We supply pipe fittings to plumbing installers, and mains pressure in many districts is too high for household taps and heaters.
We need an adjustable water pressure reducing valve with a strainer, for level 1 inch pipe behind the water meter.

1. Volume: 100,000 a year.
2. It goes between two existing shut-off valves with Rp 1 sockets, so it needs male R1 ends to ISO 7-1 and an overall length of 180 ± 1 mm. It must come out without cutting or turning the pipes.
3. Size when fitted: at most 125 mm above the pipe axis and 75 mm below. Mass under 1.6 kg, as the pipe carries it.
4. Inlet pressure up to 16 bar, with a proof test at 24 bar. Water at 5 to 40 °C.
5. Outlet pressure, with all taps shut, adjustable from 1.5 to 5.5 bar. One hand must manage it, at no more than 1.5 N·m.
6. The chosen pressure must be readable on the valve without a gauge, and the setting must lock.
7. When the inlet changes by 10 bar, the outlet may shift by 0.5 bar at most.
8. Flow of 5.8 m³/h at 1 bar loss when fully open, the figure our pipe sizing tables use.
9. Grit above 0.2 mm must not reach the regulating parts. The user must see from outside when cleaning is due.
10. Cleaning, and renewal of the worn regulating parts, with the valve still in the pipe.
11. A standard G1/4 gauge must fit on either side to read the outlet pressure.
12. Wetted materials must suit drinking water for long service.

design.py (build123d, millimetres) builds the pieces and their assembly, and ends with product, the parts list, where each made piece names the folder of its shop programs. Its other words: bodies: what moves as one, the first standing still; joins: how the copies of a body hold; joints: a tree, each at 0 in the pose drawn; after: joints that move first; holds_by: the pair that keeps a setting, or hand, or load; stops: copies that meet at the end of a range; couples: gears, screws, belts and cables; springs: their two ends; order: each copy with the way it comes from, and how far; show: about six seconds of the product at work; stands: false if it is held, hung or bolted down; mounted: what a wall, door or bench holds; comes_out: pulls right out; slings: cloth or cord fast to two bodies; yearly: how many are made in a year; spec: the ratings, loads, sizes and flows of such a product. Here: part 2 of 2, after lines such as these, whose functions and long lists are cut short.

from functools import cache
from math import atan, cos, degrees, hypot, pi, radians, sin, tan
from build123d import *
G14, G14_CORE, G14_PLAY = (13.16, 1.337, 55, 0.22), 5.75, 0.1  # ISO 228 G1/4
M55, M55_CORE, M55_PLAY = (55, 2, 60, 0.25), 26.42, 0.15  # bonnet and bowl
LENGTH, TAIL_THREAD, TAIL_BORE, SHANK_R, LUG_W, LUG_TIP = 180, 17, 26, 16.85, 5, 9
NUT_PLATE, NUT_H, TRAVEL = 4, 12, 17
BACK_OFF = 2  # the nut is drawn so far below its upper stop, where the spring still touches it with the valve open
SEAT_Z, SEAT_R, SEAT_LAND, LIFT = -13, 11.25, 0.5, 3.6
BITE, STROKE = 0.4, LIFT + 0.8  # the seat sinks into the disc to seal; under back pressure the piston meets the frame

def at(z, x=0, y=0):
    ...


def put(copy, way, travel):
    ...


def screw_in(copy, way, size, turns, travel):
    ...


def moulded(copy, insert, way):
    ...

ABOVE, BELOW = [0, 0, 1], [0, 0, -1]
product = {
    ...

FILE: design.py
    "order": [
        {"put": ["Body-1"]}, put("Flange O-ring-1", ABOVE, 20),
        {"group": "cartridge", "steps": [
            *moulded("Sealing disc-1", "Piston-1", ABOVE), put("Grooved ring-1", BELOW, 10), put("Stem-1", ABOVE, 20),
            put("Cartridge frame-1", ABOVE, 55), put("Cartridge O-ring-1", BELOW, 40), put("Diaphragm support-1", ABOVE, 25),
            {"group": "diaphragm", "steps": moulded("Diaphragm-1", "Diaphragm fabric-1", BELOW)}, put("@diaphragm", ABOVE, 25), put("Spring plate-1", ABOVE, 20), put("Stem nut-1", ABOVE, 15)]},
        put("@cartridge", ABOVE, 75), put("Slip ring-1", ABOVE, 20), put("Setting spring-1", ABOVE, 20),
        {"group": "tower", "steps": [  # the spindle's thread and collar are greased
            {"put": ["Spindle-1"]}, put("Spring nut-1", BELOW, 40), put("Stop washer-1", BELOW, 15), put("Stop nut-1", BELOW, 15), put("Thrust washer-1", ABOVE, 25), put("Bonnet-1", ABOVE, 90)]},
        screw_in("@tower", ABOVE, M55, 5, 55), put("Scale ring-1", ABOVE, 20), put("Knob-1", ABOVE, 25), put("Locking screw-1", ABOVE, 20),
        {"group": "strainer", "steps": moulded("Strainer carrier-1", "Strainer mesh-1", ABOVE)}, put("@strainer", BELOW, 40),
        {"group": "bowl", "steps": [{"put": ["Filter bowl-1"]}, put("Bowl O-ring-1", ABOVE, 6)]}, screw_in("@bowl", BELOW, M55, 7, 20),
        *[step for n, s in ((1, -1), (2, 1)) for step in (
            {"group": f"plug {n}", "steps": [{"put": [f"Gauge plug-{n}"]}, put(f"Plug O-ring-{n}", [0, -s, 0], 14)]}, screw_in(f"@plug {n}", [0, s, 0], G14, 7, 6),
            put(f"Union washer-{n}", [s, 0, 0], 10), put(f"Tailpiece-{n}", [s, 0, 0], 10), put(f"Union nut-{n}", [s, 0, 0], 55))],
    ],
    "show": [
        {"move": {"lock": 180}, "seconds": 0.6},
        {"move": {"setting": 1800}, "seconds": 3, "steady": True},
        {"move": {"lock": 0}, "seconds": 0.6},
        {"move": {"valve": LIFT + BITE}, "seconds": 1},
        {"move": {"valve": 1}, "seconds": 0.8},
    ],
    "stands": False,
    "mounted": ["Tailpiece-1", "Tailpiece-2"],

    "spec": {
        "size": [LENGTH, None, 175], "grams": 1400, "celsius": [5, 40],
        "mates": [["Tailpiece-1", "R1"], ["Tailpiece-2", "R1"], ["Body-1", "G1/4"]],
        "loads": [{"in": "Body-1", "bar": 16}, {"in": "Filter bowl-1", "bar": 16}],
        "work": [{"drive": "setting", "by": "hand", "out": "preload", "travel": TRAVEL - BACK_OFF, "newtons": 700}],
        "flows": [{"of": "water", "bar": 16, "in": at(0, x=-LENGTH / 2 + 5), "out": at(0, x=LENGTH / 2 - 5), "open": {"valve": 0}, "shut": {"valve": LIFT + BITE}}],
    },
}
